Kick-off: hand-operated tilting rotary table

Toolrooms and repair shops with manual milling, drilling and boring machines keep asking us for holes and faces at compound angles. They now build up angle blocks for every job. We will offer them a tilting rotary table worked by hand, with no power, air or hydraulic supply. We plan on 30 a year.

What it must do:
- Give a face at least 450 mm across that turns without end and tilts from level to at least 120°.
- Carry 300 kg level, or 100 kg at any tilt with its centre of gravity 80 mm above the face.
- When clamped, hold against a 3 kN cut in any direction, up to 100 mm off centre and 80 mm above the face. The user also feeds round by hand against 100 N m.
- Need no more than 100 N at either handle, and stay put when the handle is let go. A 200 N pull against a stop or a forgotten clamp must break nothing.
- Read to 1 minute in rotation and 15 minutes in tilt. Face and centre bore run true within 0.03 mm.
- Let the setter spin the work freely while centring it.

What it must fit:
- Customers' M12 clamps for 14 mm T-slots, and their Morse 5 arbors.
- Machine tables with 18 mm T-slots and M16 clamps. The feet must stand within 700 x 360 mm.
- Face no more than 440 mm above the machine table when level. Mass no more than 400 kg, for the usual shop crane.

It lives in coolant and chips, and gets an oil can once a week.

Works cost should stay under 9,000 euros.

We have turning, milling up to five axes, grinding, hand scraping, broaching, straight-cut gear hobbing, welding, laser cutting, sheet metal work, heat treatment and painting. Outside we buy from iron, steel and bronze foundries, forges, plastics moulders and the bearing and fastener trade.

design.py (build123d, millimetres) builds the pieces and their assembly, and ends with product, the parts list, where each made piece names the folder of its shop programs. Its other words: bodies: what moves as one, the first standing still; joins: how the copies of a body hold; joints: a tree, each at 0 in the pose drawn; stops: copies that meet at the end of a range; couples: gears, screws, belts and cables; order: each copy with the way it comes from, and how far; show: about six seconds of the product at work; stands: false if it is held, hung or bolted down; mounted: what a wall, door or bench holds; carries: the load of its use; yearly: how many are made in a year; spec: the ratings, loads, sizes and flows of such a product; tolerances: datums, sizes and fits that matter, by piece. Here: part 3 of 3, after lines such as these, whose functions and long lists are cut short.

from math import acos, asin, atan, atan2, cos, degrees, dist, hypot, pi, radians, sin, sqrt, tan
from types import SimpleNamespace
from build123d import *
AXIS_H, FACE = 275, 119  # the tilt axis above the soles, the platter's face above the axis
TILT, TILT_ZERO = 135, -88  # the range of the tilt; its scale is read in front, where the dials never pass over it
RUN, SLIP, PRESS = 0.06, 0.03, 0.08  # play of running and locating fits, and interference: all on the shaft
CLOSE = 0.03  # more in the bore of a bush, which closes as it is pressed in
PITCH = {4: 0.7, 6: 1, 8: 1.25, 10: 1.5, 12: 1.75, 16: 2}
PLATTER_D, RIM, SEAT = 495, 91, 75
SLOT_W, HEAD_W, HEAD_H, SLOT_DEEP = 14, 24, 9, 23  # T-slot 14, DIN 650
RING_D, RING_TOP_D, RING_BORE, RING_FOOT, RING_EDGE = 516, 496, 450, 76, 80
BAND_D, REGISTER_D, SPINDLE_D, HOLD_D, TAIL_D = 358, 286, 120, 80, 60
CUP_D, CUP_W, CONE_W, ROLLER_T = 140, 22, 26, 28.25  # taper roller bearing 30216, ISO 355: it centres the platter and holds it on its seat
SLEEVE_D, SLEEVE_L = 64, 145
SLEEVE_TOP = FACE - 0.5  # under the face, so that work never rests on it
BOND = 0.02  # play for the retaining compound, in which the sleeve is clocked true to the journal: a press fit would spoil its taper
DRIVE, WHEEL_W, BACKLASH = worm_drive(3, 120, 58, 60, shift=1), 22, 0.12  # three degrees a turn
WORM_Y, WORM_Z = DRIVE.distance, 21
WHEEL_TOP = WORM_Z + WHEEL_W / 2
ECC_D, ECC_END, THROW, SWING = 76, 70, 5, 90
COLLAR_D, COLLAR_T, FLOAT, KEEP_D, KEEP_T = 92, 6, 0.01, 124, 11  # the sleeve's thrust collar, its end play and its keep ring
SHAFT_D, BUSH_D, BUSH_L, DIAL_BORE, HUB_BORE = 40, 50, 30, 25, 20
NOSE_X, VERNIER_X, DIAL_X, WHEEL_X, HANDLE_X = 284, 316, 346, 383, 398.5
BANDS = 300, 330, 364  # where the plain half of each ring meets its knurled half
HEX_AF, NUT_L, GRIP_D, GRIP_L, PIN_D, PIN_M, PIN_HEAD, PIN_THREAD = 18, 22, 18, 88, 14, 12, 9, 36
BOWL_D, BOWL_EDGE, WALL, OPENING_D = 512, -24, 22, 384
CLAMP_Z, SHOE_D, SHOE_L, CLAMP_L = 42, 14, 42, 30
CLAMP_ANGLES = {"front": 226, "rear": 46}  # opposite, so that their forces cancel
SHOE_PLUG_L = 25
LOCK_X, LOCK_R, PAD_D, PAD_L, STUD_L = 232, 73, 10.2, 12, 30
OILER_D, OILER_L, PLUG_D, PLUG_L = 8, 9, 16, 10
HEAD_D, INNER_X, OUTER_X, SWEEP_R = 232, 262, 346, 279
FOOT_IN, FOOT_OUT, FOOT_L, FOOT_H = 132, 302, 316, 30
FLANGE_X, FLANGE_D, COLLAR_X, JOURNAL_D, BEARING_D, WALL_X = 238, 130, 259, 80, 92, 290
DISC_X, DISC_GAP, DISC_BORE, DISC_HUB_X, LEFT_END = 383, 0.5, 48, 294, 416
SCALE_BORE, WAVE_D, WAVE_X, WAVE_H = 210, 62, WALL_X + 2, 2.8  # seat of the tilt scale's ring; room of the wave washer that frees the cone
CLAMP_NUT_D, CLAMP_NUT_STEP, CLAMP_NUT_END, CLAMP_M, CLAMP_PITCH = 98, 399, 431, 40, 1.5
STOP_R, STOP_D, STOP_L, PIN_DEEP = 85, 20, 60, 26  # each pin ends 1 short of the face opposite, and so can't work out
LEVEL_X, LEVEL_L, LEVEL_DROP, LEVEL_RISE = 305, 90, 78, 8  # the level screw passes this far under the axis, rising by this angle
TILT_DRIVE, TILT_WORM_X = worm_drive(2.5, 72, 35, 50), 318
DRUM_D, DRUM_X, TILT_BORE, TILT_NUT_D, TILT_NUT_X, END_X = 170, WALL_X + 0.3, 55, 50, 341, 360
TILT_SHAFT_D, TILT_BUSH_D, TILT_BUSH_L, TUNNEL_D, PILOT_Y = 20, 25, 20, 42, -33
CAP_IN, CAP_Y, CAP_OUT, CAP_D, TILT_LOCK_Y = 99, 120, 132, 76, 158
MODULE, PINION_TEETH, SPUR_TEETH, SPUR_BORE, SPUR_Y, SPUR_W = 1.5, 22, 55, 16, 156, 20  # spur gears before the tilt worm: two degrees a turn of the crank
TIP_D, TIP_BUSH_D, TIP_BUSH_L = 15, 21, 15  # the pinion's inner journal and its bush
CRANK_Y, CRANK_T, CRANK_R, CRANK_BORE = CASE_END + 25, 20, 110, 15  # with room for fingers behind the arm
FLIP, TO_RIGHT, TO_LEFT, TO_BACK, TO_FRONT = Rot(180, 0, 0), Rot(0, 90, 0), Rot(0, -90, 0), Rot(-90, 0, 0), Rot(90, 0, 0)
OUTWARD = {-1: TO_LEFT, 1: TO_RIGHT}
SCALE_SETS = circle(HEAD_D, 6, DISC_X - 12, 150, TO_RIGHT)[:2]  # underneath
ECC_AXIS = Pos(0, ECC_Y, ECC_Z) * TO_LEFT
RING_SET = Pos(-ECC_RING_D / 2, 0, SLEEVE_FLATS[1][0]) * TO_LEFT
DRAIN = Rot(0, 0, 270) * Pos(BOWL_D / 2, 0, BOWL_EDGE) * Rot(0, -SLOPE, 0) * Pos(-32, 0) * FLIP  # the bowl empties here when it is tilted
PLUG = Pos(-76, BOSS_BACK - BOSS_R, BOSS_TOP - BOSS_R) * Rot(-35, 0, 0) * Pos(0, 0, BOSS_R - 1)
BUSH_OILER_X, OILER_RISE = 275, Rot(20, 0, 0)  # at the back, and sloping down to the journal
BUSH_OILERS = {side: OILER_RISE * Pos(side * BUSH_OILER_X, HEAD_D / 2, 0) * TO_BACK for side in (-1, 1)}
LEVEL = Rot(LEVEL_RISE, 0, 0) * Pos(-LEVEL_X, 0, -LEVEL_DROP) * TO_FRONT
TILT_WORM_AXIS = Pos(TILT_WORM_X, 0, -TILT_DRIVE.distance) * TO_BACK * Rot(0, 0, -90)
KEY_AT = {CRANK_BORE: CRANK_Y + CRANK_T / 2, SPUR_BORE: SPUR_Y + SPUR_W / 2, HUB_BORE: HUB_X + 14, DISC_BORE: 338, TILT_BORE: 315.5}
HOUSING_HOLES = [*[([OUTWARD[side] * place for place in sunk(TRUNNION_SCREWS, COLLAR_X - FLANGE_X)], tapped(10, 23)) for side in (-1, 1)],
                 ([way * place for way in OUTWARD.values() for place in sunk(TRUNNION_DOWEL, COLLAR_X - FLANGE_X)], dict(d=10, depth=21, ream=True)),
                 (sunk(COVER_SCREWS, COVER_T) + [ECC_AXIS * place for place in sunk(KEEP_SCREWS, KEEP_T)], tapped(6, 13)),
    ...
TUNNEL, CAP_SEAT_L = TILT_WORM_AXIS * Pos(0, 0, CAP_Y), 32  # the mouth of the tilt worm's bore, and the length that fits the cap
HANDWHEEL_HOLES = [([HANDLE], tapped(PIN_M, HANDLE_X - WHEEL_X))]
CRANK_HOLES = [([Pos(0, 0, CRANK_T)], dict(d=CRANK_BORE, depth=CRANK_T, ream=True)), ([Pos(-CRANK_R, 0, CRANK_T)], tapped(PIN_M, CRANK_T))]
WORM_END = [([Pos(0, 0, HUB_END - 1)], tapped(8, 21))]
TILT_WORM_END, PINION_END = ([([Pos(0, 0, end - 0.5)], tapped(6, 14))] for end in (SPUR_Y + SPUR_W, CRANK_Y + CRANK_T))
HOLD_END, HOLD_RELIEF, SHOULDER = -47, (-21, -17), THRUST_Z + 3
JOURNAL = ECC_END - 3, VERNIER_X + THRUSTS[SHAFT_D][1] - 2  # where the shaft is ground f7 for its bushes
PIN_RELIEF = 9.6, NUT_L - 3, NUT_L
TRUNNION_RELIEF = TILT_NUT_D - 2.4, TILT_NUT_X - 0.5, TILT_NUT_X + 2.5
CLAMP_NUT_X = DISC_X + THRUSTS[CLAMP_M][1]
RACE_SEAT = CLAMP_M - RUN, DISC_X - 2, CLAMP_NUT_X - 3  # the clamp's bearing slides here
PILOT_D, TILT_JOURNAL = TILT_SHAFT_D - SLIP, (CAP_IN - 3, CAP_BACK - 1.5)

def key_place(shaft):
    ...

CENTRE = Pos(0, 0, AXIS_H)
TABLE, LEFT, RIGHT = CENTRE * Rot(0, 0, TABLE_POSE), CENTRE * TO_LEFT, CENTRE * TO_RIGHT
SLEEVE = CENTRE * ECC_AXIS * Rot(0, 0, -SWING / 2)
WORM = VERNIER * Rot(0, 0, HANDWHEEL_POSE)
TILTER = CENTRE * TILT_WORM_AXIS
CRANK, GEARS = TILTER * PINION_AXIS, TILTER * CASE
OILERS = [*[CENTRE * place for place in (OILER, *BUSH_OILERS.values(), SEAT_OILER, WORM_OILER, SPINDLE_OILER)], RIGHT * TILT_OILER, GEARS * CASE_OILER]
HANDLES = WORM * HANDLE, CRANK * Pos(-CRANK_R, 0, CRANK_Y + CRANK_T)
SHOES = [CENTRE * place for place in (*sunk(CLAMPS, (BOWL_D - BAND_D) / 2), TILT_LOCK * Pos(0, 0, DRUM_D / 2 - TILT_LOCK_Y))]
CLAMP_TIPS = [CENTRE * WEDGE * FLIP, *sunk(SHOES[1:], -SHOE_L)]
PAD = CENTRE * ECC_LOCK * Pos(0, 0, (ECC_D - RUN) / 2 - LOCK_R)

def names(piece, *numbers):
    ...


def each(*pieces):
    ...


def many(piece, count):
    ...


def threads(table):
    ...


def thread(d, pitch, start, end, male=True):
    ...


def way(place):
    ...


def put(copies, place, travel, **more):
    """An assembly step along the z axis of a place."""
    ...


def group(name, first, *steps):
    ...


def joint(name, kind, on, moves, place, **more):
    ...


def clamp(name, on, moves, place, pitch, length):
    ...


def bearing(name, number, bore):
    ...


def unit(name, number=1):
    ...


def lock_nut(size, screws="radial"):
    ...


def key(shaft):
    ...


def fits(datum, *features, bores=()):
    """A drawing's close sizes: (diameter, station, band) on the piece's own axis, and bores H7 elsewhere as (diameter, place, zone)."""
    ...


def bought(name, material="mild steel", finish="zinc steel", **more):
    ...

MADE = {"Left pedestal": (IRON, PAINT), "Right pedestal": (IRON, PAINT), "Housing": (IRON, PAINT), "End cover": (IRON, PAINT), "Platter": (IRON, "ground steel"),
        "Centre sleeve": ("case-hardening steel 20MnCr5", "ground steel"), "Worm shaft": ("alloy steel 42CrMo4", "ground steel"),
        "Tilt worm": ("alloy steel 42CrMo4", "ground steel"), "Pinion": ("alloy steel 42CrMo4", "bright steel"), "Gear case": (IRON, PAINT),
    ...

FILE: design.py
THREADS = {"Platter": thread(HOLD_D, 2, HOLD_END, HOLD_RELIEF[0]), "Worm shaft": thread(SHAFT_D, 1.5, JOURNAL[1], DIAL_X) + threads(WORM_END),
           "Tilt worm": thread(TILT_SHAFT_D, 1, TILT_JOURNAL[1], SPUR_Y) + threads(TILT_WORM_END), "Pinion": threads(PINION_END),
           "Left trunnion": thread(CLAMP_M, CLAMP_PITCH, RACE_SEAT[2], LEFT_END),
           "Right trunnion": thread(TILT_NUT_D, 1.5, TRUNNION_RELIEF[2], TILT_NUT_X + 16),
           "Clamp nut": thread(CLAMP_M, CLAMP_PITCH, CLAMP_NUT_X, LEFT_END + 4, False), "Handle pin": thread(PIN_M, PITCH[PIN_M], NUT_L - PIN_THREAD, PIN_RELIEF[1]),
           "Handle nut": thread(PIN_M, PITCH[PIN_M], 0, NUT_L, False),
           "Handwheel": threads(HANDWHEEL_HOLES), "Tilt crank": threads(CRANK_HOLES), "Housing": threads(HOUSING_HOLES)}
UP, DOWN = CENTRE, CENTRE * FLIP
SLOT = TABLE * Pos(PLATTER_D / 2 - 50, 0, FACE - SLOT_DEEP + HEAD_H) * TO_RIGHT  # under the lips of a T-slot
LOCKS = [*(f"{name} clamp" for name in CLAMP_ANGLES), "tilt lock"]
EASED = 90  # degrees that a clamp is backed off
TABLE_FREE, TILT_FREE = dict.fromkeys(LOCKS[:-1], EASED), {"tilt clamp": EASED, "tilt lock": EASED}
TILT_RATIO = TILT_DRIVE.teeth * SPUR_TEETH / PINION_TEETH

product = {
    "name": "Manual tilting rotary table, 500 mm",
    "yearly": 30,
    "pieces": {
        **{name: {"folder": name.lower().replace(" ", "_"), "material": material, "finish": finish, **({"threads": THREADS[name]} if name in THREADS else {})}
           for name, (material, finish) in MADE.items()},
        **bearing("Worm", 51108, SHAFT_D), **bearing("Tilt worm", 51104, TILT_SHAFT_D), **bearing("Clamp", 51108, CLAMP_M),
        **{f"Spindle bearing {half}": bought(f"taper roller bearing 30216, {HOLD_D} x {CUP_D} x {ROLLER_T}", "bearing steel 100Cr6", "ground steel") for half in ("cup", "cone")},
        "Spindle nut": lock_nut(HOLD_D, "axial"), "Worm nut": lock_nut(SHAFT_D), "Tilt worm nut": lock_nut(TILT_SHAFT_D), "Tilt wheel nut": lock_nut(TILT_NUT_D),
        "Crank key": key(CRANK_BORE), "Spur wheel key": key(SPUR_BORE), "Handwheel key": key(HUB_BORE), "Disc key": key(DISC_BORE), "Tilt wheel key": key(TILT_BORE),
        **{name: {"bought": size} for name, size in {
            "End cover screw": "ISO4762 M8x25", "Worm cap screw": "ISO4762 M6x25", "Crank screw with thread lock": "ISO4762 M6x12",
            "Trunnion screw": "ISO4762 M10x30",
            "Degree ring screw": "ISO4762 M6x16",
            "Worm wheel screw": "ISO4762 M10x30", "Vernier ring screw": "ISO4762 M6x30", "Bottom cover screw": "ISO10642 M6x20",
            "Keep ring screw": "ISO10642 M6x20", "Gear case screw": "ISO4762 M6x60", "Scale ring screw": "ISO4026 M6x10",
            "Ring set screw": "ISO4026 M8x20",
            "Mesh stop screw": "ISO4026 M12x50", "Mesh stop nut": "ISO4035 M12", "Level screw with thread lock": f"ISO4026 M12x{LEVEL_L}",
            "Cover O-ring": "ORING 137x3"}.items()},
        "Clamp screw": {"bought": f"ISO4026 M16x{CLAMP_L}", "finish": "blackened steel"},
        "Shoe plug with thread lock": {"bought": f"ISO4026 M16x{SHOE_PLUG_L}", "finish": "blackened steel"},
        **{name: bought(f"hardened dowel pin {d} m6 x {length}, steel, ISO 8734", "hardened steel, 60 HRC", "ground steel")
           for name, d, length in (("Stop pin", STOP_D, STOP_L), ("Trunnion dowel", 10, 40), ("Gear case dowel", 6, 16))},
        "Index screw": {"bought": "ISO7045 M4x12", "finish": "brass"},
        "Index washer": bought("large or penny washer ISO7093 M5, 15 x 1, zinc steel"),
        "Crank washer": bought("large or penny washer M6, 25 x 1.5, zinc steel"),
        "Dial lock screw": bought("knurled thumb screw M8 x 20, low, head 30 x 6", "stainless steel 303", "stainless steel", threads=thread(8, PITCH[8], -20, 0)),
        **{name: bought("sintered bronze bush {} x {} x {}".format(*size), "sintered bronze SINT-A50, oil-soaked", "bronze") for name, size in {
            "Worm bush": (SHAFT_D, BUSH_D, BUSH_L), "Tilt worm bush": (TILT_SHAFT_D, TILT_BUSH_D, TILT_BUSH_L), "Pinion bush": (TIP_D, TIP_BUSH_D, TIP_BUSH_L)}.items()},
        "Eye bolt": bought("eye bolt DIN580 M16, 700 kg, steel C15E", "forged steel C15E", "#57524a paint", threads=thread(16, 2, -27, 0)),
        "Lock lever": bought("adjustable clamping lever M12 x 30, lever 92 mm, zinc", "zinc die casting on a steel insert", "black powder coat", grams=208,
                             threads=thread(12, 1.75, -STUD_L, 0)),
        "Cone spring": bought("wave spring washer for bearing 6206, 61.6 x 52.3 x 0.7, 120 N", "spring steel", "bright steel"),
        "Spindle seal": bought("rotary shaft seal 60 x 80 x 8, type A, nbr", "rubber", "black rubber"),
        "Oiler": bought("drive-in ball oiler DIN3410 F, 8 mm"),
        **dict.fromkeys(["Filler plug", "Drain plug"],
                        bought("screw plug DIN906 M16x1.5, steel, hexagon socket 8", finish="blackened steel", threads=thread(PLUG_D, 1.5, -PLUG_L, 0))),
        "Tag pin": bought("grooved pin 2 x 6, round head, steel, ISO 8746")},
    # Shoes, wedge and lock pad slide a few hundredths in their bores, and ball cages run at half speed
    "bodies": {
        "frame": each("Left pedestal", "Right pedestal"),
        "cradle": [*each("Housing", "Left trunnion", "Right trunnion", "Disc key", "Tilt disc", "Scale ring", "Cone spring", "Stop pin", "Tilt wheel key", "Tilt wheel",
                         "Tilt wheel nut", "Wiper", "Spindle bearing cup", "Keep ring", "Bottom cover", "Spindle seal", "Cover O-ring", "Mesh stop screw",
                         "Mesh stop nut", "Lock pad", "Index plate", "Tag", "Oiler", "Filler plug", "Drain plug"), *names("Oiler", 4, 5, 6),
                   *many("Trunnion screw", 12), *many("Trunnion dowel", 2), *many("Scale ring screw", 2), *many("Keep ring screw", 4),
                   *many("Bottom cover screw", 4), *many("Index washer", 2), *many("Index screw", 2), *many("Tag pin", 2), "Clamp bearing race-1",
                   *each("Front shoe", "Clamp wedge", "Shoe plug with thread lock", "Clamp shoe")],
        "platter": [*each("Platter", "Centre sleeve", "Degree ring", "Worm wheel", "Spindle bearing cone", "Spindle nut"),
                    *many("Degree ring screw", 8), *many("Worm wheel screw", 6)],
        "eccentric": [*each("Eccentric sleeve", "Eccentric ring", "Ring set screw", "Vernier ring"), *many("Vernier ring screw", 3), *many("Worm bush", 2),
                      *many("Worm bearing seat", 2)],
        "worm": [*each("Worm shaft", "Worm nut", "Handwheel key", "Handwheel", "Handle nut", "Handle pin"), *many("Worm bearing balls", 2), *many("Worm bearing race", 2)],
        "tilt worm": [*each("Tilt worm", "Tilt worm nut", "Spur wheel key", "Spur wheel"), "Crank washer-2", "Crank screw with thread lock-2",
                      *many("Tilt worm bearing balls", 2), *many("Tilt worm bearing race", 2)],
        "crank": [*each("Pinion", "Crank key", "Tilt crank", "Crank washer", "Crank screw with thread lock"), "Handle nut-2", "Handle pin-2"],
        "dial": ["Dial-1"], "dial screw": ["Dial lock screw-1"], "handwheel grip": ["Grip-1"], "crank grip": ["Grip-2"], "lock lever": ["Lock lever-1"],
        "clamp nut": each("Clamp nut", "Clamp bearing seat", "Clamp bearing balls"),
        **{f"{name} screw": [f"Clamp screw-{n}"] for n, name in enumerate(LOCKS, 1)}},
    "joins": [[a, b, "press"] for a, b in [
        ("Trunnion bush-1", "Left pedestal-1"), ("Trunnion bush-2", "Right pedestal-1"), ("Spindle seal-1", "Bottom cover-1"),
        ("Spindle bearing cup-1", "Housing-1"), ("Spindle bearing cone-1", "Platter-1"), ("Worm wheel-1", "Platter-1"),
        ("Worm bush-1", "Eccentric sleeve-1"), ("Worm bush-2", "Eccentric sleeve-1"), ("Tilt worm bush-1", "Right pedestal-1"), ("Tilt worm bush-2", "Worm cap-1"),
        ("Tilt worm bush-3", "Gear case-1"), ("Pinion bush-1", "Worm cap-1"), ("Gear case dowel-1", "Worm cap-1"),
        ("Worm bearing race-1", "Worm shaft-1"), ("Tilt worm bearing race-1", "Tilt worm-1"), ("Clamp bearing seat-1", "Clamp nut-1"),
        ("Stop pin-1", "Tilt disc-1"), ("Stop pin-2", "Left pedestal-1"),
        ("Oiler-1", "Housing-1"), ("Oiler-2", "Left pedestal-1"), ("Oiler-3", "Right pedestal-1"), ("Oiler-4", "Housing-1"),
        ("Oiler-5", "Housing-1"), ("Oiler-6", "Bottom cover-1"), ("Oiler-7", "End cover-1"), ("Oiler-8", "Gear case-1"),
        *[(pin, "Housing-1") for pin in many("Tag pin", 2) + many("Trunnion dowel", 2)]]]
    + [["Centre sleeve-1", "Platter-1", "glue"]],
    # The tilt is held by the self-locking worm and the tilt lock as well as by the cone, the table by its worm and both shoes
    "joints": [
        joint("tilt", "hinge", "frame", "cradle", RIGHT, range=[0, TILT], after=TILT_FREE, holds_by=["Tilt disc-1", "Left pedestal-1"]),
        joint("tilt worm", "hinge", "frame", "tilt worm", TILTER, range=[-TILT * TILT_DRIVE.teeth, 0], after=TILT_FREE),
        joint("crank", "hinge", "frame", "crank", CRANK, range=[0, TILT * TILT_RATIO], after=TILT_FREE),
        joint("table", "hinge", "cradle", "platter", TABLE, after=TABLE_FREE, holds_by=["Clamp shoe-1", "Platter-1"]),
        joint("mesh", "hinge", "cradle", "eccentric", SLEEVE, range=[0, SWING], after={"mesh lock": EASED}, holds_by=["Lock pad-1", "Eccentric sleeve-1"]),
        joint("handwheel", "hinge", "eccentric", "worm", WORM, after=TABLE_FREE),
        joint("zero", "hinge", "worm", "dial", WORM, after={"dial lock": EASED}, holds_by=["Handwheel-1", "Dial-1"]),
        clamp("dial lock", "worm", "dial screw", WORM, PITCH[8], 20),
        joint("handwheel grip", "hinge", "worm", "handwheel grip", HANDLES[0]),
        joint("crank grip", "hinge", "crank", "crank grip", HANDLES[1]),
        clamp("tilt clamp", "cradle", "clamp nut", LEFT, CLAMP_PITCH, 21), clamp("tilt lock", "frame", "tilt lock screw", CLAMP_TIPS[2], PITCH[16], 32),
        *[clamp(name, "cradle", f"{name} screw", tip, PITCH[16], 36) for name, tip in zip(TABLE_FREE, CLAMP_TIPS)],
        clamp("mesh lock", "cradle", "lock lever", PAD, PITCH[12], 28)],
    "stops": [{"joint": "tilt", "at": 0, "between": ["Stop pin-1", "Level screw with thread lock-1"]}, {"joint": "tilt", "at": TILT, "between": many("Stop pin", 2)},
              *[{"joint": "mesh", "at": at, "between": each("Eccentric sleeve", "Mesh stop screw")} for at in (0, SWING)]],
    # The table follows the handwheel only with "mesh" at 0; on the way out the worm lags behind its sleeve, and at the other stop it stands clear
    "couples": [{"follows": "table", "drive": "handwheel", "ratio": -1 / DRIVE.teeth, "between": each("Worm wheel", "Worm shaft")},
                {"follows": "tilt worm", "drive": "crank", "ratio": -PINION_TEETH / SPUR_TEETH, "between": each("Spur wheel", "Pinion")},
                {"follows": "tilt", "drive": "tilt worm", "ratio": -1 / TILT_DRIVE.teeth, "between": each("Tilt wheel", "Tilt worm")}],
    "order": [
        {"put": ["Housing-1"]}, put("Wiper-1", UP, 20),
        group("platter", "Platter-1", put("Centre sleeve-1", UP, 160), put("Degree ring-1", DOWN, 200), put(many("Degree ring screw", 8), DOWN, 30),
              put("Worm wheel-1", DOWN, 140), put(many("Worm wheel screw", 6), DOWN, 50)),
        put("@platter", UP, 200), put(each("Spindle bearing cup", "Spindle bearing cone"), DOWN, 110), put("Spindle nut-1", DOWN, 80),
        group("cover", "Bottom cover-1", put("Spindle seal-1", UP, 20), put("Cover O-ring-1", UP, 10)), put("@cover", DOWN, 30),
        put(many("Bottom cover screw", 4), DOWN, 30),
        put("Front shoe-1", SHOES[0], 90), put("Clamp wedge-1", DOWN, 100), put("Clamp screw-1", DOWN, 50), put("Shoe plug with thread lock-1", SHOES[0], 30),
        put("Clamp shoe-1", SHOES[1], 90), put("Clamp screw-2", SHOES[1], 90),
        group("worm", "Worm shaft-1", put(unit("Worm"), LEFT, 350),
              group("sleeve", "Eccentric sleeve-1", put("Worm bush-1", RIGHT, 40), put("Worm bush-2", LEFT, 40)), put("@sleeve", LEFT, 340),
              put(unit("Worm", 2), LEFT, 90), put("Worm nut-1", LEFT, 80)),
        put("@worm", LEFT, 340, turn={"at": SLEEVE.position, "axis": way(SLEEVE), "angle": SWING}),
        put("Keep ring-1", LEFT, 120), put(many("Keep ring screw", 4), LEFT, 30),
        put("Mesh stop screw-1", DOWN, 60), put("Mesh stop nut-1", DOWN, 20), put("Lock pad-1", PAD, 50), put("Lock lever-1", PAD, 40),
        put("Eccentric ring-1", LEFT, 120), put("Ring set screw-1", SLEEVE * RING_SET, 60), put("Vernier ring-1", LEFT, 90),
        put(many("Vernier ring screw", 3), LEFT, 50),
        put("Dial-1", LEFT, 60), put("Handwheel key-1", WORM * key_place(HUB_BORE), 5), put("Handwheel-1", LEFT, 40),
        put("Dial lock screw-1", LEFT, 30),
        put("Left trunnion-1", LEFT, 30), put(many("Trunnion screw", 6), LEFT, 50), put("Trunnion dowel-1", LEFT, 50),
        put("Cone spring-1", LEFT, 130), put("Disc key-1", LEFT * key_place(DISC_BORE), 20),
        put("Right trunnion-1", RIGHT, 30), put(names("Trunnion screw", *range(7, 13)), RIGHT, 50), put("Trunnion dowel-2", RIGHT, 50),
        put("Tilt wheel key-1", RIGHT * key_place(TILT_BORE), 20),
        group("left", "Left pedestal-1", put("Trunnion bush-1", RIGHT, 170), put("Stop pin-2", LEFT, 90)), put("@left", LEFT, 300),
        group("disc", "Tilt disc-1", put("Stop pin-1", RIGHT, 70)), put("@disc", LEFT, 130),
        group("clamp", "Clamp nut-1", put(unit("Clamp"), RIGHT, 30)), put("@clamp", LEFT, 50),
        put("Level screw with thread lock-1", LEVEL, 100), put("Scale ring-1", LEFT, 90),
        *[put(f"Scale ring screw-{n}", LEFT * place, 15) for n, place in enumerate(SCALE_SETS, 1)],
        group("right", "Right pedestal-1", put("Trunnion bush-2", LEFT, 170), put("Tilt worm bush-1", TILTER, 200)), put("@right", RIGHT, 240),
        put("Tilt wheel-1", RIGHT, 80), put("Tilt wheel nut-1", RIGHT, 30), put("Tilt worm-1", TILTER, 200, lead=TILT_DRIVE.lead, at=TILTER.position),
        put(unit("Tilt worm"), TILTER, 130),
        group("cap", "Worm cap-1", put("Tilt worm bush-2", TILTER, 40), put(each("Pinion bush", "Gear case dowel"), TILTER, 20)), put("@cap", TILTER, 120),
        put(many("Worm cap screw", 4), TILTER, 40), put(unit("Tilt worm", 2), TILTER, 80), put("Tilt worm nut-1", TILTER, 70),
        put("Spur wheel key-1", TILTER * key_place(SPUR_BORE), 10), put("Spur wheel-1", TILTER, 30), put("Crank washer-2", TILTER, 10),
        put("Crank screw with thread lock-2", TILTER, 20), put("Pinion-1", CRANK, 60),
        group("case", "Gear case-1", put("Tilt worm bush-3", CRANK, 30)), put("@case", CRANK, 120), put(many("Gear case screw", 3), CRANK, 70),
        put("Crank key-1", CRANK * key_place(CRANK_BORE), 10), put("Tilt crank-1", CRANK, 30), put("Crank washer-1", CRANK, 10),
        put("Crank screw with thread lock-1", CRANK, 20),
        *[step for n in (1, 2)
          for step in (group(f"handle {n}", f"Handle pin-{n}", put(f"Grip-{n}", HANDLES[n - 1] * FLIP, 130), put(f"Handle nut-{n}", HANDLES[n - 1] * FLIP, 40)),
                       put(f"@handle {n}", HANDLES[n - 1], 20))],
        put("Clamp shoe-2", SHOES[2], 90), put("Clamp screw-3", SHOES[2], 50), put("End cover-1", RIGHT, 30), put(many("End cover screw", 3), RIGHT, 40),
        put(names("Eye bolt", 1, 3), TO_FRONT, 40), put(names("Eye bolt", 2, 4), TO_BACK, 40), put(names("Oiler", 2, 3), BUSH_OILERS[1], 12), put("Oiler-1", UP, 12),
        *[put(f"Oiler-{n}", place, 12) for n, place in enumerate(OILERS[3:], 4)],
        put("Filler plug-1", PLUG, 20), put("Drain plug-1", DRAIN, 20),
        put("Index plate-1", UP, 50), put(many("Index washer", 2), UP, 10), put(many("Index screw", 2), UP, 20), put("Tag-1", UP, 10),
        put(many("Tag pin", 2), UP, 10)],
    "show": [{"move": TABLE_FREE | TILT_FREE, "seconds": 0.5},
             {"move": {"handwheel": 45 * DRIVE.teeth}, "seconds": 2, "steady": True},
             {"move": {"crank": 90 * TILT_RATIO}, "seconds": 3},
             {"move": dict.fromkeys(TABLE_FREE | TILT_FREE, 0), "seconds": 0.5}],
    "tolerances": {
        "Platter": fits([PLATTER_D / 2 - 40, 0, SEAT], (HOLD_D, 0, "js5"), (REGISTER_D + PRESS, WHEEL_TOP - 4, "h6"), (SLEEVE_D, SEAT, "H6"), (RING_BORE - SLIP, RING_EDGE, "h6")),
        "Centre sleeve": fits([SLEEVE_D / 2 - 4, 0, SLEEVE_TOP], (SLEEVE_D - BOND, SEAT, "h5")),
        "Worm wheel": fits([BAND_D / 2 - 4, 0, WHEEL_TOP], (REGISTER_D, WORM_Z, "H7")),
        "Degree ring": fits([RING_BORE / 2 + 4, 0, RIM], (RING_BORE, RING_EDGE, "H7")),
        "Trunnion bush": fits([BEARING_D / 2 + 5, 0, INNER_X], (BEARING_D + PRESS, BUSH_OILER_X, "h6"), (JOURNAL_D + CLOSE, BUSH_OILER_X, "H7")),
        "Housing": fits([OPENING_D / 2 + 5, 0, SEAT], (CUP_D, 0, "JS6"), bores=[
            (ECC_D, ECC_AXIS * Pos(0, 0, LOCK_X - 20), 0.1), *[(FLANGE_D, way * Pos(0, 0, FLANGE_X + 5), 0.06) for way in OUTWARD.values()]]),
        # The soles are scraped as a pair, until both bores lie at one height over their keyways
        "Left pedestal": fits([-FOOT_IN - 20, HEAD_D / 2, -AXIS_H], bores=[(BEARING_D, Pos(-BUSH_OILER_X, 0), 0.04)]),
        "Right pedestal": fits([FOOT_IN + 20, HEAD_D / 2, -AXIS_H], bores=[
            (BEARING_D, Pos(BUSH_OILER_X, 0), 0.04), (TUNNEL_D, TUNNEL * Pos(0, 0, -10), 0.05), (TILT_BUSH_D, TILT_WORM_AXIS * Pos(0, 0, PILOT_Y - 10), 0.05)]),
        "Eccentric sleeve": fits([COLLAR_D / 2 - 3, 0, NOSE_X], (ECC_D - RUN, LOCK_X, "h6")),
        "Eccentric ring": fits([ECC_D / 2 + 5, 0, VERNIER_X], (ECC_D, BANDS[0], "H7")),
        "Tilt disc": fits([HEAD_D / 4, 0, DISC_X], (DISC_BORE, KEY_AT[DISC_BORE], "H7"), (SCALE_BORE - RUN, DISC_X - 10, "h7")),
        "Scale ring": fits([HEAD_D / 2 - 5, 0, DISC_X], (SCALE_BORE, DISC_X - 20, "H7")),
        "Tilt wheel": fits([0, DRUM_D / 4, DRUM_X], (TILT_BORE, KEY_AT[TILT_BORE], "H7")),
        **{name: fits([0, 0, FLANGE_X], (FLANGE_D - SLIP, FLANGE_X + 10, "h6"), (JOURNAL_D - RUN, BUSH_OILER_X, "h6"), (bore - SLIP, KEY_AT[bore], "h6"))
           for name, bore in (("Left trunnion", DISC_BORE), ("Right trunnion", TILT_BORE))},
        "Worm cap": fits([-CAP_D / 2 + 5, 0, CAP_Y], (TUNNEL_D - SLIP, CAP_Y - 10, "h6"), (TILT_BUSH_D, CAP_Y, "H7")),
        "together": [["Housing", "Left trunnion"], ["Housing", "Right trunnion"], ["Worm cap", "Gear case"]]},
    "stands": False, "mounted": each("Left pedestal", "Right pedestal"),
    "carries": [{"on": ["Platter-1"], "newtons": 3000}],
    "spec": {"size": [None, None, AXIS_H + FACE], "grams": 345000,
             "mates": [["Platter-1", "T-slot 14", SLOT.position, way(SLOT)], ["Centre sleeve-1", "MT5 socket"]],
             "work": [{"drive": "handwheel", "by": "hand", "out": "table", "travel": 360 / DRIVE.teeth, "newtons": 100000},  # feeding round against a cutter
                      {"drive": "crank", "by": "hand", "out": "tilt", "travel": TILT, "newtons": 265000}],  # 100 kg of work, 200 from the axis, and the platter itself
             "loads": [*[{"on": "Platter-1", "newtons": 3000, "way": push, "at": [0, -100, AXIS_H + FACE]} for push in ([1, 0, 0], [0, 1, 0])],  # the cutter
                       *[{"joint": name, "newtons": 200} for name in ("crank", "handwheel")]]},  # a hand's full force
}
